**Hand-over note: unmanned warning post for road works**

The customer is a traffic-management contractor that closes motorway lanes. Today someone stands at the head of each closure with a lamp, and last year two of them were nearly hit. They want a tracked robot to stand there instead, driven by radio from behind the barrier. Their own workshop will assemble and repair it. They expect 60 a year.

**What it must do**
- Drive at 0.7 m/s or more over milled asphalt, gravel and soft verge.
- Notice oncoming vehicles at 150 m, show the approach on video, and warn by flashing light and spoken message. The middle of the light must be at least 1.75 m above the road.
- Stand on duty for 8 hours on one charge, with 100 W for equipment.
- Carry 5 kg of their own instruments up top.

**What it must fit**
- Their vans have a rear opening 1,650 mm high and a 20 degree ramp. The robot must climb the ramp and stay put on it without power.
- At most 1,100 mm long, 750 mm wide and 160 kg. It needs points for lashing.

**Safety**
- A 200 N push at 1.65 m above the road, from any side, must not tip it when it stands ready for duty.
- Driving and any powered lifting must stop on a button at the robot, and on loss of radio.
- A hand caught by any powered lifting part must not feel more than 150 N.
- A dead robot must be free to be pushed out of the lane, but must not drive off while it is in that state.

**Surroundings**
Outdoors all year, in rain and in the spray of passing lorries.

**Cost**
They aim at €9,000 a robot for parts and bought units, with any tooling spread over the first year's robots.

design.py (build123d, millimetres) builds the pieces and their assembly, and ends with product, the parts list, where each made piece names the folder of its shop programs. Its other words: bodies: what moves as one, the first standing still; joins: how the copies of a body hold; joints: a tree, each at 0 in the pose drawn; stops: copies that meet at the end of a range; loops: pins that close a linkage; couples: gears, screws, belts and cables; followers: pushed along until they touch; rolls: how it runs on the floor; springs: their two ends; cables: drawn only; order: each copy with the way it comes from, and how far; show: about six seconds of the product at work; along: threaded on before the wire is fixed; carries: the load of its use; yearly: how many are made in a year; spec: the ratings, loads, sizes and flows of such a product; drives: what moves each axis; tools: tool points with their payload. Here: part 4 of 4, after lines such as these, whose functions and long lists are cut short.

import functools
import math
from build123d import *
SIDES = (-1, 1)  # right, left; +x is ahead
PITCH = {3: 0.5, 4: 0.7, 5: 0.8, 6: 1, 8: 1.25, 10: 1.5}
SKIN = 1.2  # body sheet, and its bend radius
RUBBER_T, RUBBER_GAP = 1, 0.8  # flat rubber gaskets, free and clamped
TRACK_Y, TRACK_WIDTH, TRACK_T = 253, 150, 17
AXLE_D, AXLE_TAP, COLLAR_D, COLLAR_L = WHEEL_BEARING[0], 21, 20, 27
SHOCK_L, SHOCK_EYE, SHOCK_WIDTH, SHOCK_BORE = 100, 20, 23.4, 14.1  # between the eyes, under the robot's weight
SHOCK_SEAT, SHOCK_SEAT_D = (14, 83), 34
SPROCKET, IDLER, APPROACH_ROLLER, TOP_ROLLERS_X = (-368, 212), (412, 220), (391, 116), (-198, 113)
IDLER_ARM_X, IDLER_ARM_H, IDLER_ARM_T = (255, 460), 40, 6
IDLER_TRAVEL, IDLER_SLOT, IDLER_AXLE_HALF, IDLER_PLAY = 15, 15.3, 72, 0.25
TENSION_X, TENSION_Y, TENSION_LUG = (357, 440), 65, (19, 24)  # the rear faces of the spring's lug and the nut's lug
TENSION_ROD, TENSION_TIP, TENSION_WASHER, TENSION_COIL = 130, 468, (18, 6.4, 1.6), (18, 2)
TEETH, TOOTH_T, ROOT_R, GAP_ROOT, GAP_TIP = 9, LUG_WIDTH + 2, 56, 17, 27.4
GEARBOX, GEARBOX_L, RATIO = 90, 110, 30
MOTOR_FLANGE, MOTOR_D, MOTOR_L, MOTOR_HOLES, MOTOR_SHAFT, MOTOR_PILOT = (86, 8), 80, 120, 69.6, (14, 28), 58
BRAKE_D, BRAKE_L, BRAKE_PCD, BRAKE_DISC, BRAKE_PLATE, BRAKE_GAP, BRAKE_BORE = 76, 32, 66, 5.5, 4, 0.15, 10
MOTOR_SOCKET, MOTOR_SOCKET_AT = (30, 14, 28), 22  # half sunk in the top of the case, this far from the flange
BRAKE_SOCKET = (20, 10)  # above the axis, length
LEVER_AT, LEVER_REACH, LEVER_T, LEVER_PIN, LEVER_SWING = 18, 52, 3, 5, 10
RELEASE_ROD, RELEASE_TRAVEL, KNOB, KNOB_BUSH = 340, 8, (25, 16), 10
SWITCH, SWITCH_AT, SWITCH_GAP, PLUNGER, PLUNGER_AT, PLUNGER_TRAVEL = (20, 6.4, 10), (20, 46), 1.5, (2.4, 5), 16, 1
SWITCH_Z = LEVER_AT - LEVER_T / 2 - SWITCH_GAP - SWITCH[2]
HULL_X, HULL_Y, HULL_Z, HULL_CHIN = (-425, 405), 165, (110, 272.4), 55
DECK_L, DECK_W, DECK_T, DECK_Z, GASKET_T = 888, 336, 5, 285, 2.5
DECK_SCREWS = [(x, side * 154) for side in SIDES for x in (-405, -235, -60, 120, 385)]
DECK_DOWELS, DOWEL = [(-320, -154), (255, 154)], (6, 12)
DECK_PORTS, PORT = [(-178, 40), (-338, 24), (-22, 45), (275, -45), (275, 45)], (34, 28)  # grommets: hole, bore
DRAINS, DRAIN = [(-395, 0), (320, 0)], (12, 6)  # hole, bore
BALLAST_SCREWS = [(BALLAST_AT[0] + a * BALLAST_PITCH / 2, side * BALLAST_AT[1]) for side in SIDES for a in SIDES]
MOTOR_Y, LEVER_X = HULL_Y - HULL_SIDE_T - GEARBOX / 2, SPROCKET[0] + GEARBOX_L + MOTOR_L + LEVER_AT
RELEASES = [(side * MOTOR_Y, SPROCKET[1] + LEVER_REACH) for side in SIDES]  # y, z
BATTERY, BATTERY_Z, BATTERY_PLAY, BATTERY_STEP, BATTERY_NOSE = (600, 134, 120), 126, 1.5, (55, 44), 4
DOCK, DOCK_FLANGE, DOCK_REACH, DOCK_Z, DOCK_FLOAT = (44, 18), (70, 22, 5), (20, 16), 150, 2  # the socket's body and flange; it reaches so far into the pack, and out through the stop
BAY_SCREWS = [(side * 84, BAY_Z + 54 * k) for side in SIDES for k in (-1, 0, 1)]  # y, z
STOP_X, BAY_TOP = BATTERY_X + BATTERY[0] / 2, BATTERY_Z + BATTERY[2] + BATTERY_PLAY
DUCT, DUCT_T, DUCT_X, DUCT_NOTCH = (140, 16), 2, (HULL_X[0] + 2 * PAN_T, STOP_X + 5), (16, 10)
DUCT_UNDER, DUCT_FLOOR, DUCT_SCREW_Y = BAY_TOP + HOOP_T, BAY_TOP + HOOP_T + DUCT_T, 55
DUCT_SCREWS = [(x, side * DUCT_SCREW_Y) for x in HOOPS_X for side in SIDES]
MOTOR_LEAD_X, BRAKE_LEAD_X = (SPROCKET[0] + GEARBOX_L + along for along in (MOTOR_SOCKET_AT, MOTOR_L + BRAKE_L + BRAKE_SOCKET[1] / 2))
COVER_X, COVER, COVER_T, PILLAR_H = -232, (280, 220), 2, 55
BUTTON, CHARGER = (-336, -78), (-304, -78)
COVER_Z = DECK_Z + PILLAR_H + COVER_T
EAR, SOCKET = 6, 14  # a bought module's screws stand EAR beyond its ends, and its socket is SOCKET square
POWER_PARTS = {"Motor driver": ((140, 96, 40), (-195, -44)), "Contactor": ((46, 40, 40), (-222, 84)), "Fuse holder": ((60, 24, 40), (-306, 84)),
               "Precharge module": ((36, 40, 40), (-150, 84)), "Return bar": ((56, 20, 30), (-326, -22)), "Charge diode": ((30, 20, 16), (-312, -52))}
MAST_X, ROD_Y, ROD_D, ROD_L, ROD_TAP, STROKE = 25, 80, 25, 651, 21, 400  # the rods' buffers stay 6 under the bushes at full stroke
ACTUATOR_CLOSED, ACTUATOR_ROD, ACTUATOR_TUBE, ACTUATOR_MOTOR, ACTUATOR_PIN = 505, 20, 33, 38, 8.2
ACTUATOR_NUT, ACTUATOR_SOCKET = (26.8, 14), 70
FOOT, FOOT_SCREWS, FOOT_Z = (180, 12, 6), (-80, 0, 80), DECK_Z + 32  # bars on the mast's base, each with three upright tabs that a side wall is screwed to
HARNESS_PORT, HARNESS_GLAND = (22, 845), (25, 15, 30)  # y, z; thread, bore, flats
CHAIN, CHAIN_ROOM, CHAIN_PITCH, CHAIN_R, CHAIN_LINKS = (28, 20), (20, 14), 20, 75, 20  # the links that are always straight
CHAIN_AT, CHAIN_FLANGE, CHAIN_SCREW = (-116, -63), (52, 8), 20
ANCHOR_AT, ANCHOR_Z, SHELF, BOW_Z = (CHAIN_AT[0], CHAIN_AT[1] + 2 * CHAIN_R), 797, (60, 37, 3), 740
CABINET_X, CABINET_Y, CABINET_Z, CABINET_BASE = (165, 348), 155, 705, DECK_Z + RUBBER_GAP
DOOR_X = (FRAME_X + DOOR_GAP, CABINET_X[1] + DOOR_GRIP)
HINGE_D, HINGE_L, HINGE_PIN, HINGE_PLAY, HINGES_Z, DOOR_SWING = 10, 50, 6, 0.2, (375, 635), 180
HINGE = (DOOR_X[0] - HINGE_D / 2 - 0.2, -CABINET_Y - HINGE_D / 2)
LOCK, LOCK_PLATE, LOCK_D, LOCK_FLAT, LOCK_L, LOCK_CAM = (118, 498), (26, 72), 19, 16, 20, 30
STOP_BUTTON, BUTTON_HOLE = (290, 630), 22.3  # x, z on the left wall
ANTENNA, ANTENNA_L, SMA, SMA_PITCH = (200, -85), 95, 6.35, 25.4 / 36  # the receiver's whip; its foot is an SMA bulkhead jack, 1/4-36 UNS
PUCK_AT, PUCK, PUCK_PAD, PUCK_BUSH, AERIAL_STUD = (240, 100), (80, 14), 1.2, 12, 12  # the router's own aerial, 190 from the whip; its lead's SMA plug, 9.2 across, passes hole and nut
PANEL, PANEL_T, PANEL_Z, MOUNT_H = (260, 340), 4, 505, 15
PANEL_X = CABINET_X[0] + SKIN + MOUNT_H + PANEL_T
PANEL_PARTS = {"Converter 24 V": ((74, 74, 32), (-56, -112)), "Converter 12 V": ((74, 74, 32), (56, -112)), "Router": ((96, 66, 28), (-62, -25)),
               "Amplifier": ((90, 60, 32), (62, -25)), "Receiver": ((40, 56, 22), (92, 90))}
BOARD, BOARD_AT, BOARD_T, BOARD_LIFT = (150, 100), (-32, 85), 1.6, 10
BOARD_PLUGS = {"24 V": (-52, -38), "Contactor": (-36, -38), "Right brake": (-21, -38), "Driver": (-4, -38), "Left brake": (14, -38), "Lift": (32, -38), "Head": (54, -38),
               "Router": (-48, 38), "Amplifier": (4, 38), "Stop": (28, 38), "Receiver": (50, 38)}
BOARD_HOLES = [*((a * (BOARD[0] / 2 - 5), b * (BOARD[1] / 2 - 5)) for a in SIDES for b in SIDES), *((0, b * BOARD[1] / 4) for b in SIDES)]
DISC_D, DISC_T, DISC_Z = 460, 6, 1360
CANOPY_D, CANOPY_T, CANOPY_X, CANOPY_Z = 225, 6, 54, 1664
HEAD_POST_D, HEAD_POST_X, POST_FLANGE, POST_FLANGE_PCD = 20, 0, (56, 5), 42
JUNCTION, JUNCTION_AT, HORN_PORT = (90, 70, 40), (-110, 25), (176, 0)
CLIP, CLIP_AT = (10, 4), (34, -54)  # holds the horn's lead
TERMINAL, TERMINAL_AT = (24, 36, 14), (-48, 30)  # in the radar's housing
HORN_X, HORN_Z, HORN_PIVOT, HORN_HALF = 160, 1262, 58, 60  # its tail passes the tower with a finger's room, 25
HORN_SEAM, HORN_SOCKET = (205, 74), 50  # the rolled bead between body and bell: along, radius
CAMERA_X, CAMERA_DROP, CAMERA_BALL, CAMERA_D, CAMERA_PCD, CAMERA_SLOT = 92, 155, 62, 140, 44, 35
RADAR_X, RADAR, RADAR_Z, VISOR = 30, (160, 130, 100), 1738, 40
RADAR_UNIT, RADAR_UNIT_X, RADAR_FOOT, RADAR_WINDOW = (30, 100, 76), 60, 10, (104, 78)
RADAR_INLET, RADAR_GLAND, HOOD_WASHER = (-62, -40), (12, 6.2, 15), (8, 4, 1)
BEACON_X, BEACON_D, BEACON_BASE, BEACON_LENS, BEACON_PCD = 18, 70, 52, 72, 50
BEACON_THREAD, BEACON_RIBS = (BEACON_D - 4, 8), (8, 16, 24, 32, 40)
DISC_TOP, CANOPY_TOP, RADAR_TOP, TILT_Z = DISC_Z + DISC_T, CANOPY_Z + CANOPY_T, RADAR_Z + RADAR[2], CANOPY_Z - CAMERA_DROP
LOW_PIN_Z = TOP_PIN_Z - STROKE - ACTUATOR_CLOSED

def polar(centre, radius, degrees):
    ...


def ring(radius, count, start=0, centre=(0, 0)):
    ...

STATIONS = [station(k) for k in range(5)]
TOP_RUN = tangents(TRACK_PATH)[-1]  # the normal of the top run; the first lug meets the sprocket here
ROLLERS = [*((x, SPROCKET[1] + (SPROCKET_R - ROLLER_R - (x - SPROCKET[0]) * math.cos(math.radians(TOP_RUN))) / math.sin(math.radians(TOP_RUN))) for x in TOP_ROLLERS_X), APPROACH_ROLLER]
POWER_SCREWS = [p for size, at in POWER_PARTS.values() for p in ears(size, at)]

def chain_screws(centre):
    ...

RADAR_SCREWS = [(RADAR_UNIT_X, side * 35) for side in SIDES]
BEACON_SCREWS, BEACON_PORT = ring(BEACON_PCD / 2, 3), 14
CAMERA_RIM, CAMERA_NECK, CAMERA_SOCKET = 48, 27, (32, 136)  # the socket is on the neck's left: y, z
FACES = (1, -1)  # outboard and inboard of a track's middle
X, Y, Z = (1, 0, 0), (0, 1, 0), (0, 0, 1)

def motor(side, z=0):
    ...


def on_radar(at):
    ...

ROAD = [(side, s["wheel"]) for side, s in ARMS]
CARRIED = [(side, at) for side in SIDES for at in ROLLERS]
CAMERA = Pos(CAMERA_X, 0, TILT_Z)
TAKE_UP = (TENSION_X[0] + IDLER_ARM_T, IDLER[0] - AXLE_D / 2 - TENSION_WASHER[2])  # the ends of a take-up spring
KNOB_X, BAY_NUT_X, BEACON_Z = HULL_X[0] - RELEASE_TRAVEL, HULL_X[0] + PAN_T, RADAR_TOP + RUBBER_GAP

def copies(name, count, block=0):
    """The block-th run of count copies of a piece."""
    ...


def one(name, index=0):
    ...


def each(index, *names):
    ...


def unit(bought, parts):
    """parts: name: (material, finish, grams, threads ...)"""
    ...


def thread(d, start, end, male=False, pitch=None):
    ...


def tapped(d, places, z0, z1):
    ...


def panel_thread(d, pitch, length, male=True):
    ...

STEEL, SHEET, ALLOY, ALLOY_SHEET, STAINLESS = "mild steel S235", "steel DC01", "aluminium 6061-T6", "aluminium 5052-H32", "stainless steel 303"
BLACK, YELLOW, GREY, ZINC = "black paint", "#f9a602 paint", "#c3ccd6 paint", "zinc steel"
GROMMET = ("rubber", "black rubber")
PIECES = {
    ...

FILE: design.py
    **unit("sealed junction box IP66 with M12 sockets, 24 V, Ethernet and loudspeaker wired through, 90 x 70 x 40", {"Junction box": ("PC", "light grey plastic", 130)}),
    **unit("plug-in distribution block, 4 x 4 poles, 8 A", {"Terminal block": ("pa6", "grey plastic", 25)}),
    **unit("panel push button 22 mm, latching, raised, 5 A, IP65, with a plug for its lead", {"Power button": (STAINLESS, "dark red plastic", 35, panel_thread(22, 1, 20)), "Power button nut": ("brass", "nickel", 5, panel_thread(22, 1, 4, False))}),
    **unit("flat rubber sealing washer 25 x 22 x 1, EPDM", {"Power button gasket": (*GROMMET, 0.1)}),
    **unit("flat rubber sealing washer 24 x 20 x 1, EPDM", {"Charging socket gasket": (*GROMMET, 0.2)}),
    **unit("charging socket GX20, 3 pins, 10 A, with cap", {"Charging socket": ("zinc", "black rubber", 22, panel_thread(20, 1, 10)), "Charging socket nut": ("brass", "nickel", 3, panel_thread(20, 1, 3, False))}),
    **unit("emergency stop button 22 mm, 40 mm head, twist release, 2 NC, 6 A, IP65", {
        "Stop button body": ("pa6", "black plastic", 42, panel_thread(22, 1.5, 13)), "Stop button head": ("pa6", "red plastic", 14), "Stop button nut": ("pa6", "grey plastic", 4, panel_thread(22, 1.5, 6, False))}),
    **unit("cam lock 19 x 20 with escutcheon, cam 30", {
        "Lock barrel": ("zinc", "chrome", 55, panel_thread(LOCK_D, 1, LOCK_L)), "Lock plug": ("zinc", ZINC, 16), "Lock cam": ("steel", ZINC, 8), "Lock nut": ("steel", ZINC, 3, panel_thread(LOCK_D, 1, 3, False))}),
    **unit("weld-on three-knuckle hinge 10 x 50 with a driven pin", {"Hinge knuckle": (STEEL, YELLOW, 7), "Hinge socket": (STEEL, YELLOW, 14), "Hinge pin": ("stainless steel", "stainless steel", 11)}),
    **unit("rubber buffer mount 15 x 15 M4, stud 10 mm and tapped hole", {"Rubber mount": ("steel bonded to rubber", "black rubber", 7.6, panel_thread(4, 0.7, 10), *tapped(4, [(0, 0)], MOUNT_H, MOUNT_H - 6))}),
    **unit("hexagon standoff M5 x 55, male-female, steel", {"Cover pillar": ("steel", ZINC, 23, panel_thread(5, 0.8, 8), *tapped(5, [(0, 0)], PILLAR_H, PILLAR_H - 12))}),
    **unit("hexagon standoff M3 x 10, male-female, steel", {"Board standoff": ("steel", "nickel", 2, panel_thread(3, 0.5, 6), *tapped(3, [(0, 0)], BOARD_LIFT, BOARD_LIFT - 7))}),
    **unit("rubber grommet for a 34 mm hole, 34 x 28, 5 mm panel", {"Deck grommet": (*GROMMET, 5)}),
    **unit("snap-in rod wiper for a 25 mm rod and a 32 mm hole, nbr, 1.2 mm panel", {"Rod wiper": (*GROMMET, 3.5)}),
    **unit("rubber grommet for a 40 mm hole, 40 x 32.4, 1.2 mm panel", {"Actuator grommet": (*GROMMET, 4.5)}),
    **unit("split cable gland M25 x 1.5 with a three-hole insert, for leads with plugs, IP66", {
        "Harness gland": ("pa6", "black plastic", 15, panel_thread(25, 1.5, 8)), "Harness gland nut": ("pa6", "black plastic", 2, panel_thread(25, 1.5, 4, False))}),
    **unit("cable gland M12 x 1.5, IP68", {"Radar gland": ("pa6", "black plastic", 4, panel_thread(12, 1.5, 8)), "Radar gland nut": ("pa6", "black plastic", 0.5, panel_thread(12, 1.5, 4, False))}),
    **unit("nylon sealing washer M4, 8 x 4 x 1", {"Hood washer": ("pa6", "black plastic", 0.05)}),
    **unit("nylon sealing washer M6, 12 x 6 x 1.5", {"Sealing washer": ("pa6", "black plastic", 0.15)}),
    **unit("nylon sealing washer M5, 10 x 5 x 1", {"Cover washer": ("pa6", "black plastic", 0.07)}),
    **unit("nylon push-in cable bush for a 26 mm hole, bore 22", {"Chain bush": ("pa6", "black plastic", 2)}),
    **unit("plastic drag chain, inside 20 x 14, pitch 20, bend radius 75, 44 links, with flange end", {"Cable chain": ("pa6", "black plastic", 200, *tapped(4, chain_screws((0, 0)), 0, -CHAIN_FLANGE[1]))}),
    **unit("flange end with strain relief comb, for a drag chain 20 x 14", {"Chain anchor": ("pa6", "black plastic", 10, *tapped(4, chain_screws((0, 0)), 0, -CHAIN_FLANGE[1]))}),
    **unit("nylon cable clip for 5 mm cord, one M4 screw", {"Cord grip": ("pa6", "black plastic", 1)}),
    **unit("rubber grommet for a 20 mm hole, 20 x 15, 6 mm panel", {"Platform grommet": (*GROMMET, 2.4)}),
    **unit("electric linear actuator 24 V 2 A, 750 N push and pull, captive nut, 15 mm/s, stroke 400, self-locking, IP65, with end switches and potentiometer", {
        "Actuator housing": ("aluminium and zinc", "aluminium", 1020), "Actuator rod": ("stainless steel", "chrome", 640)}),
    **unit("reflex horn loudspeaker 30 W, 8 ohm, IP66, mouth 250", {"Horn": ("aluminium", "#c9c6bf paint", 1700, *(thread(6, (side * HORN_HALF, 0, HORN_PIVOT), (side * (HORN_HALF - 12), 0, HORN_PIVOT)) for side in SIDES))}),
    **unit("pan-tilt dome camera 24 V 18 W, Ethernet, IP66, with stepper motors and slip ring", {
        "Camera housing": ("aluminium", "white paint", 750, *tapped(4, ring(CAMERA_PCD / 2, 3), CAMERA_DROP, CAMERA_DROP - 10)), "Camera turret": ("PC", "black plastic", 450), "Camera head": ("PC", "black plastic", 500)}),
    **unit("traffic speed radar 24 GHz, 24 V 3 W, range 200 m", {"Radar": ("PC", "dark grey plastic", 280, *tapped(4, [(0, y) for _, y in RADAR_SCREWS], 0, 10))}),
    **unit("LED strobe beacon 24 V 6 W, red, 70 mm, IP65", {
        "Beacon base": ("ABS", GREY, 130, *tapped(4, BEACON_SCREWS, 0, 10), thread(BEACON_THREAD[0], (0, 0, BEACON_BASE + BEACON_THREAD[1]), (0, 0, BEACON_BASE), True, 2)),
        "Beacon lens": ("PC", "#e3203a plastic", 40, panel_thread(BEACON_THREAD[0], 2, BEACON_THREAD[1], False))})}

PIECES["Idler axle"]["threads"] = [thread(6, (-AXLE_D / 2, 0, side * TENSION_Y), (AXLE_D / 2, 0, side * TENSION_Y)) for side in SIDES]

BODIES, JOINTS, JOINS, STOPS, LOOPS, COUPLES, FOLLOWERS, SPRINGS, DRIVES, ORDER = {"chassis": []}, [], [], [], [], [], [], [], [], []


def joint(name, kind, on, moves, at, axis, **more):
    """The joint and the body that it moves share a name."""
    BODIES[name] = moves
    JOINTS.append({"name": name, "type": kind, "on": on, "moves": name, "at": list(at), "axis": list(axis), **more})


def join(how, piece, *others):
    JOINS.extend([piece, other, how] for other in others)


def put(what, way=None, travel=60, **more):
    return {"put": [what] if isinstance(what, str) else what, **({"from": list(way), "travel": travel} if way else {}), **more}


def group(name, *steps):
    return {"group": name, "steps": list(steps)}


def both(names, outward, travel):
    """An outboard and an inboard copy, each from its own side."""
    return [put(name, [face * v for v in outward], travel) for name, face in zip(names, FACES)]


def twin(name, k, on, wheel, axle, side, at):
    """Wheel k of WHEELS: its joint, its pressed bearings, and how it is built aside. Gives the copies that stand with its axle, and the group."""
    inner, outer, collars = (copies(piece, 2, k) for piece in ("Wheel bearing inner ring", "Wheel bearing outer ring", "Axle collar"))
    joint(name, "hinge", on, [wheel, *outer], (at[0], side * TRACK_Y, at[1]), Y)
    join("press", wheel, *outer)
    COUPLES.append({"follows": name, "drive": f"{name.split()[0]} sprocket", "between": [wheel, one("Sprocket plate", SIDES.index(side))], "belt": one("Track", SIDES.index(side))})
    out = (0, side, 0)
    return [axle, *inner, *collars], group(name, put(wheel), *both([list(rings) for rings in zip(inner, outer)], out, 30), put(axle, out, 150), *both(collars, out, 50))


BACK, DOWNWARD = (-1, 0, 0), (0, 0, -1)
WALL_NUTS, BAY_PARTS = copies("Wall nut", len(BAY_SCREWS + RELEASES)), ["Battery stop-1", *copies("Battery rail", 2), *copies("Battery hoop", 2)]
ORDER += [put("Hull pan-1"), put(WALL_NUTS, X, 10), *both(copies("Hull side", 2), (0, -1, 0), 20), *both([copies("Hull boss", 2, i) + copies("Plain boss", 2, i) for i in (0, 1)], (0, -1, 0), 20),
          *both([copies("Hull stiffener", 2, i) for i in (0, 1)], (0, -1, 0), 35), put(copies("Battery rail", 2), Z, 170), put(["Battery stop-1", *copies("Battery hoop", 2), "Tray ledge-1"], Z, 170), put("Hull rim-1", Z, 20),
          put(copies("Drain valve", len(DRAINS)), Z, 180), put(copies("Deck dowel", len(DECK_DOWELS)), Z, 20), put("Battery socket-1", path=[[-70, 0, 0], [0, 0, 150]]), put(copies("Socket screw", 2), path=[[20, 0, 0], [0, 0, 150]]),
          put(copies("Ballast bar", 2), Z, 170), put(copies("Sealing washer", len(BAY_SCREWS + BALLAST_SCREWS))[len(BAY_SCREWS):], DOWNWARD, 10), put(copies("Ballast screw", len(BALLAST_SCREWS)), DOWNWARD, 20)]
join("weld", "Hull pan-1", *copies("Hull side", 2), *BAY_PARTS, "Tray ledge-1", "Hull rim-1")
join("press", "Hull pan-1", *WALL_NUTS)
join("press", "Hull rim-1", *copies("Deck dowel", len(DECK_DOWELS)))

for i, (side, hand) in enumerate(zip(SIDES, ("right", "left"))):
    out, inward, middle = (0, side, 0), (0, -side, 0), lambda at: (at[0], side * TRACK_Y, at[1])
    join("weld", one("Hull side", i), *copies("Hull boss", 2, i), *copies("Plain boss", 2, i), *copies("Hull stiffener", 2, i), "Hull rim-1")
    for k in (2 * i, 2 * i + 1):
        join("weld", *each(k, "Hull stiffener", "Hull boss"))

    # Drive: rotor, gearbox, keyed shaft, keyed sprocket, and teeth that push the track's lugs
    inner, outer, flanges = copies("Drive bearing inner ring", 2, i), copies("Drive bearing outer ring", 2, i), each(i, "Inner flange", "Sprocket flange")
    ring_bolts, radial = copies("Sprocket bolt", TEETH, i), (math.cos(math.radians(TOP_RUN)), 0, math.sin(math.radians(TOP_RUN)))
    sprocket = f"{hand} sprocket"
    joint(sprocket, "hinge", "chassis", [*each(i, "Sprocket plate", "Drive shaft", "Gearbox output", "Gearbox key", "Sprocket key", "Seal sleeve", "Shaft washer", "Shaft bolt"), *inner, *flanges, *ring_bolts], middle(SPROCKET), Y)
    joint(f"{hand} rotor", "hinge", "chassis", each(i, "Motor rotor", "Gearbox input", "Brake disc"), motor(side).position, X)
    COUPLES.append({"follows": f"{hand} rotor", "drive": sprocket, "ratio": side * RATIO, "between": each(i, "Gearbox input", "Gearbox output"), "unit": True})
    # 1.6 N m x 30 x 0.9 gives 43 N m; 100 rpm x 9 teeth x 54 gives 0.81 m/s. The brake holds 60 N m, and a 20 degree ramp asks 20.
    DRIVES.append({"joint": sprocket, "by": each(i, "Motor stator", "Motor rotor"), "rated": 40, "peak": 100, "speed": 600, "brake": True})
    join("press", one("Drive shaft", i), *inner)
    join("press", *each(i, "Bearing housing", "Shaft seal"))
    ORDER += [
        group(f"{hand} cartridge", put(one("Drive shaft", i)), put([inner[0], outer[0]], inward, 80), put([inner[1], outer[1]], out, 70), put(one("Gearbox key", i), radial, 15),
              put(one("Bearing housing", i), out, 120), put(one("Seal sleeve", i), out, 50), put(one("Shaft seal", i), out, 50), put(one("Sprocket key", i), radial, 15)),
        put(f"@{hand} cartridge", out, 70),
        group(f"{hand} geared motor", put(each(i, "Gearbox case", "Gearbox output", "Gearbox input")), put(each(i, "Motor stator", "Motor rotor"), X, 40), put(copies("Motor screw", 4, i), X, 30),
              put(each(i, "Brake body", "Brake plate", "Brake disc", "Brake lever", "Release switch", "Release plunger"), X, 30), put(copies("Brake screw", 3, i), X, 45)),
        put(f"@{hand} geared motor", path=[[0, -side * 60, 0], [30, 0, 0], [0, 0, 140]]), put(copies("Housing screw", 4, i), out, 30),
        put(flanges[0], out, 90), put(one("Sprocket plate", i), out, 90)]

    # Hand release: eight turns of the knob free the brake, so that a dead robot can be pushed or towed; screwed back against its stop nut, it lets the brake close.
    # The robot can't be driven until both knobs are back: the two release switches lie in series with the contactor's coil.
    release, lever, release_nuts = f"{hand} release", f"{hand} brake lever", copies("Release nut", 2, i)
    joint(release, "screw", "chassis", [*each(i, "Release rod", "Release knob"), *release_nuts], (HULL_X[0], *RELEASES[i]), X, pitch=PITCH[6], range=[0, 360 * RELEASE_TRAVEL / PITCH[6]])
    joint(lever, "hinge", "chassis", [one("Brake lever", i)], motor(side, MOTOR_L + LEVER_AT).position, Y, range=[0, LEVER_SWING])
    joint(f"{hand} release switch", "slide", "chassis", [one("Release plunger", i)], (motor(side, MOTOR_L + SWITCH_Z) * Pos(PLUNGER_AT, SWITCH_AT[1])).position, X, range=[0, PLUNGER_TRAVEL])
    FOLLOWERS += [{"joint": lever, "between": [one("Brake lever", i), release_nuts[1]], "toward": -1}, {"joint": f"{hand} release switch", "between": each(i, "Release plunger", "Brake lever"), "toward": 1}]
    STOPS += [{"joint": release, "at": 0, "between": [release_nuts[0], WALL_NUTS[len(BAY_SCREWS) + i]]}, {"joint": release, "at": 360 * RELEASE_TRAVEL / PITCH[6], "between": [one("Release knob", i), "Hull pan-1"]}]
    ORDER += [put(release_nuts[0], path=[[30, 0, 0], [0, 0, 40]]), put(release_nuts[1], Z, 40), put(one("Release rod", i), BACK, RELEASE_ROD), put(one("Release knob", i), BACK, 30)]

    # Swing arms, each with its wheel and its shock absorber; as drawn they carry the robot, with about 150 N on a wheel
    plates, unit_steps = copies("Side plate", 2, i), []
    for k, s in enumerate(STATIONS):
        n, arm = 5 * i + k, f"{hand} arm {k + 1}"
        cheeks = copies("Front arm plate", 2, i) if k == 4 else copies("Arm plate", 2, 4 * i + k)
        rod, body, coil = each(2 * i + k // 4, "Stiff shock rod", "Stiff shock body", "Stiff shock spring") if k in (0, 4) else each(3 * i + k - 1, "Shock rod", "Shock body", "Shock spring")
        bushes, sleeves, bolts, along = copies("Pivot bush", 2, n), copies("Lower shock sleeve", 2, n), copies("Axle bolt", 2, n), (Vector(middle(s["top"])) - Vector(middle(s["eye"]))) / SHOCK_L
        joint(arm, "hinge", "chassis", [*cheeks, *each(n, "Arm tube", "Arm bolt", "Arm nut"), *bushes, *sleeves, *bolts, one("Shock bush", 2 * n)], middle(s["pivot"]), Y, range=s["swing"])
        standing, wheel_group = twin(f"{hand} wheel {k + 1}", n, arm, *each(n, "Road wheel", "Wheel axle"), side, s["wheel"])
        BODIES[arm] += standing
        joint(f"{arm} damper", "hinge", "chassis", [body], middle(s["top"]), Y, range=[-8, 8])
        joint(f"{arm} piston", "slide", f"{arm} damper", [rod], middle(s["eye"]), along, range=s["stroke"])
        LOOPS.append({"between": [f"{arm} piston", arm], "at": middle(s["eye"]), "axis": Y})
        SPRINGS.append({"copy": coil, "from": [f"{arm} piston", Vector(middle(s["eye"])) + along * SHOCK_SEAT[0]], "to": [f"{arm} damper", Vector(middle(s["eye"])) + along * SHOCK_SEAT[1]]})
        STOPS += [{"joint": arm, "at": angle, "between": [rod, body]} for angle in s["swing"]]
        join("weld", one("Arm tube", n), *cheeks)
        join("press", one("Arm tube", n), *bushes)
        ORDER.append(group(f"{arm} shock", put([rod, body, coil]), put(copies("Shock bush", 2, n), out, 30)))
        ORDER += [wheel_group, group(arm, put(one("Arm tube", n)), *both(cheeks, out, 20), *both(bushes, out, 20), put(one("Pivot sleeve", n), out, 120), put(f"@{hand} wheel {k + 1}", DOWNWARD, 80), *both(bolts, out, 25),
                                     put(sleeves, Z, 70), put(f"@{arm} shock", along, 70), put(one("Arm bolt", n), out, 115), put(one("Arm nut", n), inward, 15))]
        top_sleeves = copies("Upper shock sleeve", 2, n)
        unit_steps += [put(top_sleeves[0], inward, 130), put(f"@{arm}", inward, 140), put(top_sleeves[1], inward)]

    roller_bolts = copies("Axle bolt", 2 * len(ROAD) + 6 * (i + 1))[-6:]
    for k, at in enumerate(ROLLERS):
        n = 3 * i + k
        standing, wheel_group = twin(f"{hand} roller {k + 1}", len(ROAD) + n, "chassis", *each(n, "Roller", "Roller axle"), side, at)
        ORDER.append(wheel_group)
        unit_steps += [put(f"@{hand} roller {k + 1}", inward, 130), put(roller_bolts[2 * k], out, 25)]

    # Idler: two springs push its axle forward with 200 N, and take up the 20 mm or so that the track slackens when all wheels rise.
    # The lock nuts, run up to their lugs, keep it from going back when the track pulls on it. To change the track they are backed off, and the jam nuts,
    # which otherwise lock the rods in the axle, are run against the lugs and jack the idler back.
    slide, idler_arms, screws, nuts, jam_nuts, coils, washers = f"{hand} tensioner", *(copies(piece, 2, i) for piece in ("Idler arm", "Tension screw", "Tension nut", "Jam nut", "Tension spring", "Tension washer"))
    backed_off = {f"{hand} tension screw {k + 1}": 360 * IDLER_TRAVEL / PITCH[6] for k in (0, 1)}
    joint(slide, "slide", "chassis", [], middle(IDLER), X, range=[-IDLER_TRAVEL, IDLER_TRAVEL], after=backed_off)
    standing, wheel_group = twin(f"{hand} idler", len(ROAD) + len(CARRIED) + i, slide, *each(i, "Idler", "Idler axle"), side, IDLER)
    BODIES[slide] = [*standing, *screws, *jam_nuts, *washers]
    for k, (face, name) in enumerate(zip(FACES, backed_off)):
        lugs, line = copies("Tension lug", 2, 2 * i + k), (side * (TRACK_Y + face * TENSION_Y), IDLER[1])
        joint(name, "screw", slide, [nuts[k]], (TENSION_X[1], *line), X, pitch=PITCH[6], range=[0, 360 * (TENSION_TIP + 1 - TENSION_X[1] - IDLER_ARM_T) / PITCH[6]], comes_out=True)
        STOPS.append({"joint": name, "at": 0, "between": [nuts[k], lugs[1]]})
        SPRINGS.append({"copy": coils[k], "from": ["chassis", [TAKE_UP[0], *line]], "to": [slide, [TAKE_UP[1], *line]]})
        join("weld", idler_arms[k], *lugs)
        ORDER.append(group(f"{hand} idler arm {k + 1}", put(idler_arms[k]), put(lugs, (0, side * face, 0), 20)))
    STOPS += [{"joint": slide, "at": end * IDLER_TRAVEL, "between": [one("Idler axle", i), idler_arms[0]]} for end in SIDES]
    arm_screws = [copies("Idler arm screw", 4, 2 * i + k) for k in (0, 1)]
    ORDER += [
        wheel_group,
        group(f"{hand} track unit", put(plates[0]), put(f"@{hand} idler arm 1", inward, 40), put(arm_screws[0], out, 20), put(copies("Plate bolt", 10, i), out, 135), *unit_steps,
              put(f"@{hand} idler", inward, 150), put(f"@{hand} idler arm 2", inward, 40), put(copies("Frame spacer", 4, i), inward, 120), put(plates[1], inward, 30), put(copies("Plate nut", 10, i), inward, 15),
              put(arm_screws[1], inward, 20), put(roller_bolts[1::2], inward, 25), put(washers + jam_nuts, Z, 30), put(coils, Z, 30), put(screws, X, TENSION_ROD), put(nuts, X, 30)),
        put(f"@{hand} track unit", out, 170), put(copies("Frame washer", 4, i), out, 10), put(copies("Frame bolt", 4, i), out, 145),
        # The track goes on while the sprocket is open: it hangs slack over idler and wheels first, and with the idler drawn back its lugs then slide sideways between the teeth.
        put(one("Track", i), in_place="wound"),
        put(flanges[1], out, 90), put(ring_bolts, out, 85), put(one("Shaft washer", i), out), put(one("Shaft bolt", i), out)]

# Mast and camera
HEAD = ["Platform-1", "Rod clevis-1", *copies("Clevis screw", 2), "Cable chain-1", *copies("Chain screw", 2), "Chain bush-1", *copies("Post flange", 2), "Head post-1", *copies("Flange screw", 8), "Junction box-1", "Cord grip-5",
        *copies("Junction screw", 3), "Platform grommet-1", "Horn bracket-1", "Horn-1", *copies("Horn screw", 2), "Canopy-1", "Camera housing-1", *copies("Camera screw", 3), "Radar stand-1", "Radar yoke-1",
        *copies("Bracket screw", 6), *copies("Stand bolt", 2), *copies("Stand nut", 2), "Radar tray-1", *copies("Radar cheek", 2), "Radar rim-1", "Hood gasket-1", *copies("Tray nut", 2), *copies("Hood nut", 4),
        "Radar gland-1", "Radar gland nut-1", "Radome-1", "Radar-1", *copies("Radar screw", 2), "Terminal block-1", *copies("Terminal screw", 2), *copies("Terminal nut", 2), "Radar hood-1",
        *copies("Hood washer", 4), *copies("Hood screw", 4), "Beacon gasket-1", "Beacon base-1", "Beacon lens-1", *copies("Beacon screw", 3)]
joint("lift", "slide", "chassis", [*HEAD, *copies("Guide rod", 2), *copies("Rod buffer", 2), *copies("Rod bolt", 4), "Tie plate-1", "Actuator rod-1", "Actuator bolt-2", "Actuator nut-2"], (MAST_X, 0, DISC_Z), Z, range=[-STROKE, 0])
joint("pan", "hinge", "lift", ["Camera turret-1"], CAMERA.position, Z)
joint("tilt", "hinge", "pan", ["Camera head-1"], CAMERA.position, Y, range=[-10, 90])
# The actuator's switches end the travel just before its own stops. Pinned at both ends, it pulls as it pushes, so the head can neither hang up nor drop, and the potentiometer gives its true height.
# Nose down on a 20 degree ramp in wind, bushes and wipers drag 155 N against 109 N of weight, and the actuator pulls 46 N. The board reverses it at a pull of 60 N:
# a hand under the platform then meets 135 N at 15 mm/s (115 of weight and 60 of pull, less 40 of drag), and only while the handset's stick is held.
STOPS += [{"joint": "lift", "at": end, "between": ["Actuator rod-1", "Actuator housing-1"]} for end in (0, -STROKE)]
DRIVES += [{"joint": "lift", "by": ["Actuator housing-1", "Actuator rod-1"], "rated": 750, "peak": 750, "speed": 15, "brake": True},  # it has no brake: its screw locks itself
           {"joint": "pan", "by": ["Camera housing-1", "Camera turret-1"], "rated": 0.4, "peak": 0.6, "speed": 120},
           {"joint": "tilt", "by": ["Camera turret-1", "Camera head-1"], "rated": 0.3, "peak": 0.5, "speed": 80}]

# Door, lock and stop button; the lock's cam draws the door's lip 1 into the 3 of foam
joint("door", "hinge", "chassis", ["Cabinet door-1", *copies("Door cheek", 2), "Door lip-1", *copies("Hinge socket", 2), "Lock barrel-1", "Lock nut-1"], (*HINGE, HINGES_Z[0]), DOWNWARD, range=[0, DOOR_SWING], after={"lock": 90}, holds_by="hand")
joint("lock", "hinge", "door", ["Lock plug-1", "Lock cam-1"], (DOOR_X[1], *LOCK), X, range=[0, 90], holds_by=["Lock plug-1", "Lock barrel-1"])
joint("stop button", "slide", "chassis", ["Stop button head-1"], (STOP_BUTTON[0], CABINET_Y, STOP_BUTTON[1]), (0, -1, 0), range=[0, 5], holds_by=["Stop button head-1", "Stop button body-1"])

for post_copy in copies("Mast post", 4):
    join("weld", post_copy, "Mast base-1", *copies("Guide plate", 2))
join("weld", "Mast base-1", *copies("Actuator lug", 2), *copies("Tower foot", 2))
join("weld", "Tower shell-1", "Tower back-1", "Tower roof-1")
join("weld", "Tower back-1", "Tower roof-1", *copies("Guard cheek", 2))
join("weld", "Chain shelf-1", "Tower back-1", "Guard cheek-2")
join("weld", "Guard back-1", *copies("Guard cheek", 2))
join("weld", "Cabinet shell-1", "Cabinet floor-1", "Cabinet roof-1", "Cabinet frame-1", *copies("Hinge knuckle", 4))
join("weld", "Cabinet door-1", *copies("Door cheek", 2), "Door lip-1", *copies("Hinge socket", 2))
join("weld", "Door lip-1", *copies("Door cheek", 2))
join("weld", "Rear cover-1", *copies("Cover cheek", 2))  # TIG, unbroken, so that no rain gets in
join("weld", "Head post-1", *copies("Post flange", 2))
join("weld", "Radar tray-1", *copies("Radar cheek", 2))
join("weld", "Radar rim-1", "Radar tray-1", *copies("Radar cheek", 2))
join("press", "Tower back-1", *copies("Hatch nut", 6))
join("press", "Radar tray-1", *copies("Tray nut", 2))
join("press", "Radar rim-1", *copies("Hood nut", 4))
join("press", "Platform-1", "Chain bush-1")
for k, pin_copy in enumerate(copies("Hinge pin", 2)):
    join("press", pin_copy, *copies("Hinge knuckle", 2, k))
join("glue", "Battery hatch-1", "Bay gasket-1", "Battery pad-1")
join("glue", "Hull rim-1", "Deck gasket-1")
join("glue", "Deck-1", "Cover seal-1", "Tower seal-1")
join("glue", "Tower back-1", "Hatch gasket-1")
join("glue", "Cabinet frame-1", "Door seal-1")
join("glue", "Radar tray-1", "Radome-1")
join("glue", "Radar rim-1", "Hood gasket-1")

RIGHT = (0, -1, 0)
ORDER += [
    group("mast frame", put("Mast base-1"), put([*copies("Actuator lug", 2), *copies("Tower foot", 2)], Z, 20), put(copies("Mast post", 4), Z, 20), put("Guide plate-1", Z, 160), put("Guide plate-2", Z, 20),
          put(copies("Guide bush", 2), Z, 40), put(copies("Bush screw", 8), Z, 15), put(copies("Guide bush", 2, 1), Z, 40), put(copies("Bush screw", 8, 1), Z, 15),
          put(copies("Guide rod", 2), Z, 200), put(copies("Rod buffer", 2), path=[[0, 0, -20], [0, 220, 0]]), put("Tie plate-1", path=[[0, 0, -20], [0, 220, 0]]), put(copies("Rod bolt", 2), path=[[0, 0, -30], [0, 220, 0]]),
          put(["Actuator housing-1", "Actuator rod-1"], BACK, 150), put("Actuator bolt-1", Y, 140), put("Actuator nut-1", RIGHT, 120)),
    group("tower", put("Tower shell-1"), put("Tower back-1", (-1, 1, 0), 400), put("Tower roof-1", Z, 20), put(copies("Guard cheek", 2), BACK, 20), put("Chain shelf-1", BACK, 90), put("Guard back-1", BACK, 30),
          put(copies("Hatch nut", 6), RIGHT, 10), put("Harness gland-1", path=[[45, 0, 0], [0, 0, -600]]), put("Harness gland nut-1", path=[[-15, 0, 0], [0, 0, 100]]),
          put("Chain anchor-1", DOWNWARD, 360), put(copies("Anchor screw", 2), Z, 110)),
    group("door", put("Cabinet door-1"), *both(copies("Door cheek", 2), DOWNWARD, 20), put("Door lip-1", BACK, 20), put(copies("Hinge socket", 2), RIGHT, 20), put(["Lock barrel-1", "Lock plug-1"], X, 40), put("Lock nut-1", BACK, 40), put("Lock cam-1", BACK, 20)),
    group("cabinet", put("Cabinet floor-1"), put("Cabinet shell-1", Z, 20), put("Cabinet frame-1", X, 20), put("Cabinet roof-1", Z, 20), put(copies("Hinge knuckle", 4), RIGHT, 20), put("Door seal-1", X, 20),
          put(copies("Rubber mount", 4), X, 30), put(copies("Mount nut", 4), BACK, 15), put(["Antenna gasket-1", "Router aerial gasket-1"], Z, 10), put(["Antenna-1", "Router aerial-1"], Z, 20),
          put(["Antenna nut-1", "Router aerial nut-1"], DOWNWARD, 15)),
    group("electronics", put("Electronics plate-1"), put([one(name) for name in PANEL_PARTS], X, 20), put(copies("Module screw", 10), X, 40), put(copies("Board standoff", len(BOARD_HOLES)), X, 15),
          put("Control board-1", X, 20), put(copies("Board screw", len(BOARD_HOLES)), X, 15)),
    group("rear cover", put("Rear cover-1"), *both(copies("Cover cheek", 2), BACK, 20), put(["Power button gasket-1", "Charging socket gasket-1"], Z, 10),
          put(["Power button-1", "Charging socket-1"], Z, 40), put(["Power button nut-1", "Charging socket nut-1"], DOWNWARD, 60)),
    group("body", put("Deck-1"), put(copies("Deck grommet", 5), Z, 15), put("@mast frame", Z, 20), put(copies("Mast screw", 4), DOWNWARD, 20), put("Tower seal-1", Z, 1100), put("@tower", Z, 1100),
          *both([copies("Tower screw", len(FOOT_SCREWS), k) for k in (0, 1)], RIGHT, 15),
          put([*copies("Rod wiper", 2), "Actuator grommet-1"], Z, 470), put("Hatch gasket-1", Y, 20), put("Tower hatch-1", Y, 20), put(copies("Hatch screw", 6), Y, 15),
          put("Cabinet gasket-1", Z, 20), put("@cabinet", Z, 20), put(copies("Cabinet screw", 4), path=[[0, 0, 60], [200, 0, 0]]), put(copies("Cabinet nut", 4), DOWNWARD, 15), put("@electronics", X, 200), put(copies("Mount screw", 4), X, 20),
          put(["Stop button body-1", "Stop button head-1"], Y), put("Stop button nut-1", RIGHT), put("@door", path=[[0, -30, 0], [100, 0, 0]]), put(copies("Hinge pin", 2), Z, 55),
          put([one(name) for name in POWER_PARTS], Z, 20), put(copies("Power part screw", len(POWER_SCREWS)), Z, 50), put(copies("Cover pillar", 4), Z, 60), put("Cover seal-1", Z, 70), put("@rear cover", Z, 70),
          put(copies("Cover washer", 4), Z, 10), put(copies("Cover screw", 4), Z, 15)),
    put("Cable tray-1", path=[[14, 0, 0], [0, 0, 40]]), put(copies("Cord grip", len(DUCT_SCREWS)), Z, 40), put([*copies("Tray screw", len(DUCT_SCREWS)), "Ledge screw-1"], Z, 40),
    put("Deck gasket-1", Z, 20), put(copies("Gasket washer", len(DECK_SCREWS)), Z, 10), put("@body", Z, 40), put(copies("Deck screw", 10), Z, 20),
    group("battery hatch", put("Battery hatch-1"), put(["Bay gasket-1", "Battery pad-1"], X, 20), put(copies("Gasket washer", len(DECK_SCREWS + BAY_SCREWS))[len(DECK_SCREWS):], X, 10)),
    put("Battery-1", BACK, BATTERY[0] + 40), put("@battery hatch", BACK, 40), put(copies("Sealing washer", len(BAY_SCREWS)), BACK, 10), put(copies("Bay screw", len(BAY_SCREWS)), BACK, 20),
    group("post", put("Head post-1"), put("Post flange-1", DOWNWARD, 20), put("Post flange-2", Z, 20)),
    group("hood", put("Radar hood-1"), put("Beacon gasket-1", Z, 20), put(["Beacon base-1", "Beacon lens-1"], Z, 20), put(copies("Beacon screw", 3), DOWNWARD, 15)),
    group("radar rim", put("Radar rim-1"), put(copies("Hood nut", 4), DOWNWARD, 10)),
    group("radar", put("Radar tray-1"), put(copies("Tray nut", 2), Z, 10), *both(copies("Radar cheek", 2), RIGHT, 20), put("@radar rim", Z, 20),
          put("Radome-1", X, 20), put("Radar gland-1", DOWNWARD, 15), put("Radar gland nut-1", path=[[0, 0, 12], [20, 0, 0], [0, 0, 100]]),
          put("Radar-1", path=[[0, 0, 2], [-25, 0, 0], [0, 0, 110]]), put(copies("Radar screw", 2), DOWNWARD, 15), put("Radar yoke-1", DOWNWARD, 20), put(copies("Bracket screw", 2, 2), DOWNWARD, 50),
          put("Terminal block-1", path=[[0, 0, 4], [20, 0, 0], [0, 0, 110]]), put(copies("Terminal screw", 2), DOWNWARD, 15), put(copies("Terminal nut", 2), path=[[0, 0, 30], [20, 0, 0], [0, 0, 80]]),
          put("Hood gasket-1", Z, 10), put("@hood", Z, 110), put(copies("Hood washer", 4), Z, 10), put(copies("Hood screw", 4), Z, 15)),
    group("head", put("Platform-1"), put("Rod clevis-1", DOWNWARD, 20), put(copies("Clevis screw", 2), Z, 20), put("Cable chain-1", DOWNWARD, 20), put(copies("Chain screw", 2), Z, 15), put("Chain bush-1", Z, 15),
          put("Platform grommet-1", Z, 15), put("Horn bracket-1", DOWNWARD, 20), put(copies("Bracket screw", 2), DOWNWARD, 15), put("Horn-1", DOWNWARD, 100), *both(copies("Horn screw", 2), RIGHT, 15),
          put(["Junction box-1", "Cord grip-5"], Z, 20), put(copies("Junction screw", 3), Z, 50), put("@post", Z, 20), put(copies("Flange screw", 4), Z, 15)),
    put("@head", Z, 40), put(copies("Rod bolt", 2, 1), Z, 25), put("Actuator bolt-2", path=[[50, 0, 0], [0, 0, -30], [0, 300, 0]]), put("Actuator nut-2", BACK, 260),
    put("Canopy-1", Z, 20), put(copies("Flange screw", 4, 1), DOWNWARD, 15), put(["Camera housing-1", "Camera turret-1", "Camera head-1"], X, 100), put(copies("Camera screw", 3), Z, 15),
    put("Radar stand-1", Z, 20), put(copies("Bracket screw", 2, 1), Z, 15), put("@radar", Z, 60), *both(copies("Stand bolt", 2), RIGHT, 20), *both(copies("Stand nut", 2), Y, 14)]


# Cables and their ways; the deck ports are packed with sealing putty after wiring

DUCT_Z, PLUG_Z, LOOP_Z = 268, DECK_Z + 20, DECK_Z + 44  # the upper layer in the cable tray; the sockets and the service loops under the rear cover
MOTOR_PORT, SUPPLY_PORT, TOWER_PORT, RIGHT_PORT, LEFT_PORT = DECK_PORTS
WAKE_X = BUTTON[0] - 22  # the wake-up lead's loop stays clear of the cover's skirt
DUCT_EDGE, NOTCH_Z, GRIP_Y = DUCT[0] / 2, DUCT_UNDER + DUCT[1] - DUCT_NOTCH[1], DUCT_SCREW_Y - CLIP[0]
DRIVER_Y, CONTACTOR_Y, FUSE_Y, PRECHARGE_Y, RETURN_Y, DIODE_Y = (at[1] + way * (size[1] / 2 + SOCKET / 2) for (size, at), way in zip(POWER_PARTS.values(), (1, -1, -1, -1, 1, 0)))

_, CONTACTOR_X, FUSE_X, PRECHARGE_X, RETURN_X, DIODE_X = (at[0] for _, at in POWER_PARTS.values())
JUNCTION_TOP, JUNCTION_SIDE = DISC_TOP + JUNCTION[2] + SOCKET / 2, (JUNCTION_AT[1] - (JUNCTION[1] + SOCKET) / 2, DISC_TOP + JUNCTION[2] / 2)
HORN_LEAD, INLET, CHAIN_END = (CLIP_AT[1] + CLIP[0], DISC_TOP + CLIP[1]), on_radar(RADAR_INLET), DISC_Z - (CHAIN_LINKS + 1) * CHAIN_PITCH


def run(d, body, *corners):
    """The points of a cable that is laid straight from corner to corner, with bends of 3.4 diameters' radius."""
    corners = [Vector(c) for c in corners]
    ways = [(b - a).normalized() for a, b in zip(corners, corners[1:])]
    points = [(corners[0], ways[0])]
    for corner, a, b in zip(corners[1:], ways, ways[1:]):
        reach = 3.4 * d * math.tan(math.radians(a.get_angle(b)) / 2)
        points += [(corner - a * reach, a), (corner + b * reach, b)] if reach > 0.5 else [(corner, b)]
    return [[body, list(point), list(way)] for point, way in (*points, (corners[-1], ways[-1]))]


def cable(d, *corners, on="chassis", colour="black", first=(), then=()):
    return {"d": d, "finish": f"{colour} rubber", "through": [*first, *run(d, on, *corners), *then]}


def board_plug(name):
    return PANEL_X + BOARD_LIFT + BOARD_T, BOARD_AT[0] + BOARD_PLUGS[name][0], PANEL_Z + BOARD_AT[1] + BOARD_PLUGS[name][1]


def unit_plug(name, along):
    size, (y, z) = PANEL_PARTS[name]
    return PANEL_X + size[2] + SOCKET / 2, y + along, PANEL_Z + z


def out_of(plug, x):
    """A plug in the cabinet, and the corner in front of it."""
    return plug, (x, *plug[1:])


def jumper(d, a, b, x):
    return cable(d, *out_of(a, x), *reversed(out_of(b, x)))


def through(port, dx, dy, z0, z1):
    """Upright through a deck port, beside its middle."""
    return [(port[0] + dx, port[1] + dy, z) for z in (z0, z1)]


def down(plug, port, dx, dy, z=DUCT_Z):
    return *out_of(plug, port[0] + dx), *through(port, dx, dy, DECK_Z + 60, z)


def from_pack(y, lane, dx, dy, z):
    """From the pack's socket up into the tray, back along a lane of it, over the motors' leads and up through the supply port."""
    back, low, high = STOP_X + DOCK_REACH[1], DUCT_FLOOR + 3, DUCT_FLOOR + 12
    return ((back, y, DOCK_Z), (back + 40, y, DOCK_Z), (back + 40, lane, low), (-40, lane, low), (-80, lane, high), (-250, lane, high), (-285, SUPPLY_PORT[1] + dy, low + 1), *through(SUPPLY_PORT, dx, dy, low + 1, z))


def to_motor(side, dx, *loop):
    """Down from the driver, round a loop on the tray's floor that lets the deck be lifted by about 200, and out by the notch."""
    floor, top = DUCT_FLOOR + 3.8, PLUG_Z + 3.4
    return cable(7.5, (MOTOR_PORT[0] + dx, DRIVER_Y, top), *through(MOTOR_PORT, dx, 0, top, floor), *((*at, floor) for at in loop), (MOTOR_LEAD_X, loop[-1][1], floor),
                 (MOTOR_LEAD_X, side * DUCT_EDGE, NOTCH_Z + 5), (MOTOR_LEAD_X, side * (MOTOR_Y - MOTOR_SOCKET[0] / 2), SPROCKET[1] + MOTOR_D / 2 + 3))


def to_brake(side, plug, port):
    """Its slack hangs ahead of the pack; two clips hold it in the tray."""
    y, z, socket = side * GRIP_Y, DUCT_FLOOR + CLIP[1], SPROCKET[1] + BRAKE_SOCKET[0]
    return cable(5, *down(board_plug(plug), port, -8, side * 5, 170), (STOP_X + 40, y, 170), (STOP_X + 40, y, z), (BRAKE_LEAD_X, y, z),
                 (BRAKE_LEAD_X, side * (DUCT_EDGE + 12), NOTCH_Z + 6), (BRAKE_LEAD_X, side * (MOTOR_Y - 22), socket), (BRAKE_LEAD_X, side * (MOTOR_Y - SOCKET / 2), socket))


def charging_loop(dx, dy, out, far, back):
    """From the charging socket out along x = out and back along x = back, above the other leads: 200 of slack lets the cover be laid aside and unplugged."""
    x, y, low = CHARGER[0] + dx, CHARGER[1] + dy, PLUG_Z + 7
    return (x, y, COVER_Z + RUBBER_GAP - 18), (x, y, low), (out, y, low), *in_bay((out, -30), (out, far), (back, far), z=LOOP_Z)


def in_bay(*places, z=PLUG_Z):
    return [(*at, z) for at in places]


def terminal(dx, dy, z):
    """A pole of the distribution block, and the corner z above the housing's floor."""
    x, y = on_radar((TERMINAL_AT[0] + dx, TERMINAL_AT[1] + dy))
    return (x, y, RADAR_Z + SKIN + TERMINAL[2] + SOCKET / 2), (x, y, RADAR_Z + z)


def bow(dx):
    """The chain's turn inside the guard, which rolls down as the mast is lowered."""
    x, y = CHAIN_AT[0] + dx, CHAIN_AT[1] + CHAIN_R
    return [["chassis", [x, *polar((y, BOW_Z), CHAIN_R, -angle)], [0, *polar((0, 0), 1, -angle - 90)]] for angle in range(0, 181, 45)]


def to_head(d, plug, k):
    """Up the tower, through its back, along the cable chain, and through the platform to a socket in the junction box's side."""
    (a, b), dx = polar((0, 0), 3.6, 120 * k), (0, -6.5, 6.5)[k]
    (x, y), (port_y, port_z), (rise_x, rise_y) = CHAIN_AT, HARNESS_PORT, (TOWER_PORT[0] + 2 * a, TOWER_PORT[1] + 2 * b)
    return cable(d, *down(plug, LEFT_PORT, 2 * a - 2, 2 * b, DUCT_Z - a), (rise_x, rise_y, DUCT_Z - a), (rise_x, rise_y, 600), (rise_x, port_y + b, 700), (rise_x, port_y + b, port_z + a),
                 (x + dx, port_y + b, port_z + a), (x + dx, ANCHOR_AT[1], port_z + a), (x + dx, ANCHOR_AT[1], ANCHOR_Z - CHAIN_PITCH),
                 then=[*bow(dx), *run(d, "lift", (x + dx, y, CHAIN_END), (x + dx, y, JUNCTION_SIDE[1] + 3), (x + 2 * dx, JUNCTION_SIDE[0], JUNCTION_SIDE[1] + 3))])


# Rails
#   48 V, 30 A (70 A peak): battery with its own 80 A terminal fuse, its socket, 40 A fuse, contactor, motor driver, and back by the return bar; 6 mm2 leads. The power button wakes the battery's protection board.
#   Across the contactor lies the precharge module: 47 ohm charge the driver's capacitors with 1.1 A for a second before it closes, and a diode leads braking current back to the pack when it is open.
#   48 V, 10 A branch fuse: both converters, and back to the return bar; 2 x 1.5 mm2.
#   Charging, 8 A: socket, blocking diode (so the pins are dead), 10 A fuse, battery; back by the return bar; 2 x 2.5 mm2.
#   24 V, 10 A: converter to the control board, which has a fuse each for the head (2 A: camera and radar 0.9 A, beacon 0.25 A), its logic (0.5 A) and the stop rail (5 A).
#   24 V behind the stop button's first contact: contactor coil 0.25 A, precharge relay, brakes 2 x 0.5 A, and the lift actuator, 2 A, with a 2.5 A fuse of its own. Beacon, horn and camera stay on.
#   The contactor's coil and the precharge relay are fed through both release switches in series: with a brake freed by hand, or a wire broken, the drives get no power whatever the program does.
#   12 V, 10 A: converter to router 0.4 A and amplifier 3 A.  5 V, 0.5 A: the board's regulator to its processor, the receiver and the lift's potentiometer.
# Drivers and inputs
#   Track motors: the motor driver, by 3 x 2.5 mm2 with five Hall cores; its RS-232 line comes from the board, and its enable through the stop button's second contact.
#   Brakes, contactor, precharge relay, beacon: the board's transistors. Lift: its two reversing relays, which by a shunt's reading the board drops at a stall and swaps at a pinch: a pull of 60 N going down, or a push 60 N above that rise's start going up.
#   Inputs: lift height and current, the contactor's auxiliary contact (a weld bars the next start), radar alarm, stop rail, release switches (horn and handset warn while one is open).
#   Router, driver and receiver have a hardware serial port each.
#   Lift and tracks move only while the handset's stick is held; loss of radio drops the contactor and sets the brakes.
#   Horn: the amplifier, which the board triggers. Camera pan, tilt and video: Ethernet from the router to the junction box, and on with 24 V in the camera's own lead.
CABLES = [
    cable(5, *from_pack(12, 5, 7, 4, PLUG_Z), (FUSE_X - 12, FUSE_Y, PLUG_Z), colour="red"),  # battery to fuse
    cable(5, *in_bay((FUSE_X + 17, FUSE_Y), (FUSE_X + 17, 36), (CONTACTOR_X - 11, 36), (CONTACTOR_X - 11, CONTACTOR_Y)), colour="red"),  # fuse to contactor
    cable(5, *in_bay((CONTACTOR_X + 12, CONTACTOR_Y), (CONTACTOR_X + 12, DRIVER_Y)), colour="red"),  # contactor to driver
    cable(5, *in_bay((CONTACTOR_X - 18, DRIVER_Y), (CONTACTOR_X - 18, 30), (RETURN_X + 10, 30), (RETURN_X + 10, RETURN_Y), z=PLUG_Z - 3)),  # driver to return bar
    cable(5, *from_pack(-12, -7, 1, -7, PLUG_Z - 2), (SUPPLY_PORT[0] + 1, RETURN_Y, PLUG_Z - 2)),  # return bar to battery
    cable(4, *in_bay((PRECHARGE_X - 6, PRECHARGE_Y), (PRECHARGE_X - 6, 42), (CONTACTOR_X + 14, 42), (CONTACTOR_X + 14, CONTACTOR_Y), z=PLUG_Z + 6)),  # precharge module to the contactor's studs and coil plug
    to_motor(-1, 7, (-110, MOTOR_PORT[1]), (-110, -39)), to_motor(1, -7, (MOTOR_PORT[0] - 7, -31)),
    to_brake(-1, "Right brake", RIGHT_PORT), to_brake(1, "Left brake", LEFT_PORT),  # coil and release switch
    *(cable(2, *((motor(side, MOTOR_L + SWITCH_Z + 6) * Pos(x, y)).position for x, y in ((SWITCH_AT[0] + SWITCH[0] / 2, SWITCH_AT[1]), (BRAKE_D / 2 - 1, SWITCH_AT[1]), (BRAKE_D / 2 - 1, 9))))
      for side in SIDES),  # each release switch's pair, through the brake to its socket
    cable(3, *from_pack(0, -1, -9, -1, LOOP_Z - 4), *in_bay((WAKE_X + 26, 56), (WAKE_X, 56), (WAKE_X, -36), z=LOOP_Z - 4),
          *in_bay((WAKE_X, -58), (WAKE_X, BUTTON[1]), BUTTON, z=PLUG_Z - 8), (*BUTTON, COVER_Z + RUBBER_GAP - 34)),  # wake-up, with a service loop
    cable(3.5, *charging_loop(-2, -3, -275, 54, DIODE_X - 5), (DIODE_X - 5, DIODE_Y, LOOP_Z), (DIODE_X - 5, DIODE_Y, PLUG_Z + 3), colour="red"),  # charging socket to diode
    cable(3.5, *in_bay((DIODE_X + 10, DIODE_Y), (DIODE_X + 32, DIODE_Y), (DIODE_X + 32, 20), (FUSE_X + 6, 40), (FUSE_X + 6, FUSE_Y)), colour="red"),  # diode to fuse
    cable(3.5, *charging_loop(-2, 3, -281, 48, RETURN_X + 18), (RETURN_X + 18, 28, LOOP_Z), *in_bay((RETURN_X + 18, 6), (RETURN_X + 18, RETURN_Y))),  # charging socket to return bar
    *(cable(4, *down(unit_plug("Converter 24 V", along), RIGHT_PORT, 7, along, DUCT_Z + 2), (-230, along - 40, DUCT_Z + 2), *through(SUPPLY_PORT, dx, dy, DUCT_Z + 2, end[2]), end, colour=colour)
      for along, dx, dy, end, colour in ((3, -1, 8, (FUSE_X - 18, FUSE_Y, PLUG_Z + 4), "red"), (-3, 8, -3, (SUPPLY_PORT[0] + 8, RETURN_Y, PLUG_Z - 2), "black"))),  # 48 V branch from its fuse, and its return to the bar
    cable(4, *down(board_plug("Contactor"), RIGHT_PORT, 0, -7, DUCT_Z - 3), (0, 12, DUCT_Z - 3), (-110, 50, DUCT_Z - 3), *through(MOTOR_PORT, -3, 9, DUCT_Z - 3, PLUG_Z + 13),
          (CONTACTOR_X, 32, PLUG_Z + 7), (CONTACTOR_X, CONTACTOR_Y, PLUG_Z)),  # both coils, auxiliary contact
    cable(4, *down(board_plug("Driver"), RIGHT_PORT, -2, 8, DUCT_Z + 2), (0, 18, DUCT_Z + 2), (-110, 50, DUCT_Z + 2), *through(MOTOR_PORT, 4, 9, DUCT_Z + 2, PLUG_Z + 16),
          (MOTOR_PORT[0] + 26, 30, PLUG_Z + 16), (MOTOR_PORT[0] + 26, DRIVER_Y, PLUG_Z + 3)),  # serial line and enable
    cable(5, *down(board_plug("Lift"), LEFT_PORT, 7, -7, DUCT_Z - 3), *through(TOWER_PORT, 5, 8, DUCT_Z - 3, LOW_PIN_Z + ACTUATOR_SOCKET),
          (MAST_X - ACTUATOR_MOTOR, (ACTUATOR_MOTOR + SOCKET) / 2 - 2, LOW_PIN_Z + ACTUATOR_SOCKET)),  # actuator and its potentiometer
    jumper(6, unit_plug("Converter 24 V", 18), unit_plug("Converter 12 V", -18), 252),
    jumper(6, unit_plug("Converter 24 V", -20), board_plug("24 V"), 254),
    jumper(4, unit_plug("Converter 12 V", 0), unit_plug("Router", 22), 262),
    jumper(5, unit_plug("Converter 12 V", 18), unit_plug("Amplifier", 22), 248),
    *(jumper(4, unit_plug(name, along), board_plug(name), x) for name, along, x in (("Router", -24, 240), ("Amplifier", 6, 244), ("Receiver", -6, 234))),
    cable(5, *out_of(board_plug("Stop"), STOP_BUTTON[0]), *((STOP_BUTTON[0], CABINET_Y - depth, STOP_BUTTON[1]) for depth in (85, 47))),  # both contacts
    *(cable(3, *out_of(plug, x), (x, plug[1], CABINET_Z - 40), *((*aerial, CABINET_Z - depth) for depth in (40, AERIAL_STUD - RUBBER_GAP)))
      for plug, x, aerial in ((unit_plug("Router", -10), 250, PUCK_AT), (unit_plug("Receiver", 8), 232, ANTENNA))),  # a coaxial lead from each radio to its own aerial
    to_head(6, board_plug("Head"), 0), to_head(5, unit_plug("Router", 8), 1), to_head(5, unit_plug("Amplifier", -16), 2),
    {"d": CHAIN[1], "finish": "black plastic", "through": [["chassis", [*ANCHOR_AT, ANCHOR_Z - CHAIN_PITCH], DOWNWARD], *bow(0), ["lift", [*CHAIN_AT, CHAIN_END], Z]]},  # the chain's rolling links
    cable(5, *((JUNCTION_AT[0] + 8, JUNCTION_AT[1], JUNCTION_TOP + up) for up in (0, 20)), (CLIP_AT[0] - 80, HORN_LEAD[0], JUNCTION_TOP + 20), *((CLIP_AT[0] + dx, *HORN_LEAD) for dx in (-30, 50)),
          (*HORN_PORT, DISC_TOP + 36), (*HORN_PORT, HORN_Z + HORN_SOCKET), on="lift"),  # horn
    cable(6, *((JUNCTION_AT[0] + 24, JUNCTION_AT[1], JUNCTION_TOP + up) for up in (0, 24)), *((HEAD_POST_X - 7, 12, z) for z in (JUNCTION_TOP + 40, CANOPY_Z - 60)),
          *((x, CAMERA_SOCKET[0] + 2, TILT_Z + CAMERA_SOCKET[1]) for x in (HEAD_POST_X + 30, CAMERA_X - SOCKET / 2)), on="lift"),  # camera: 24 V and two Ethernet pairs, up behind the post
    cable(6, (*INLET, RADAR_Z - 24), (*INLET, RADAR_Z + 60), *reversed(terminal(-4, -3, 60)), on="lift", first=[
        ["lift", [JUNCTION_AT[0] - 24, JUNCTION_AT[1], JUNCTION_TOP], [-0.1, 0, 1]], ["lift", [-142, -10, 1520], [-0.1, -0.3, 1]], ["lift", [-139, -36, 1600], [0.15, -0.1, 1]],
        ["lift", [-98, INLET[1], 1676], [1, 0, 0.7]], ["lift", [INLET[0] - 22, INLET[1], RADAR_Z - 46], X]]),  # the free loop, which enters the radar's housing from below
    cable(4, *terminal(0, 0, 45), (BEACON_X, 0, RADAR_Z + 60), (BEACON_X, 0, BEACON_Z - 8), on="lift"),  # beacon
    cable(4, *terminal(6, 3, 48), *((RADAR_X + x, 14, RADAR_Z + 48) for x in (12, RADAR_UNIT_X - RADAR_UNIT[0] / 2 - 8)), on="lift")]  # radar

product = {
    "name": "Tracked highway safety warning robot",
    "yearly": 60,
    "pieces": PIECES, "bodies": BODIES, "joins": JOINS, "joints": JOINTS, "stops": STOPS, "loops": LOOPS, "couples": COUPLES, "followers": FOLLOWERS, "springs": SPRINGS, "drives": DRIVES, "cables": CABLES, "order": ORDER,
    "rolls": {"along": X, "wheels": [["right sprocket", "Sprocket plate-1"], ["left sprocket", "Sprocket plate-2"]]},  # it rolls on its tracks, which the raised sprockets drive
    "tools": [{"on": "Platform-1", "at": [MAST_X, 0, DISC_TOP], "payload_kg": 5}],
    "carries": [{"on": ["Platform-1"], "newtons": 50}],
    "show": [{"move": {"lift": -STROKE}, "seconds": 1}, {"move": {"roll": 600}, "seconds": 1.5}, {"move": {"lift": 0}, "seconds": 1.5}, {"light": True, "move": {"pan": -90, "tilt": 45}, "seconds": 1}, {"move": {"pan": 90, "tilt": 0}, "seconds": 1}],
    "spec": {"grams": 154000, "volts": 48, "watts": 100, "run_hours": 8,
             "loads": [{"on": "Canopy-1", "newtons": 200, "way": X}],  # a hand on the head: on its springs the robot leans about 1.5 degrees, and tips at about 230 N
             "work": [{"drive": "lift", "by": "motor", "out": "lift", "travel": STROKE, "newtons": 200, "rated": 750}]}}
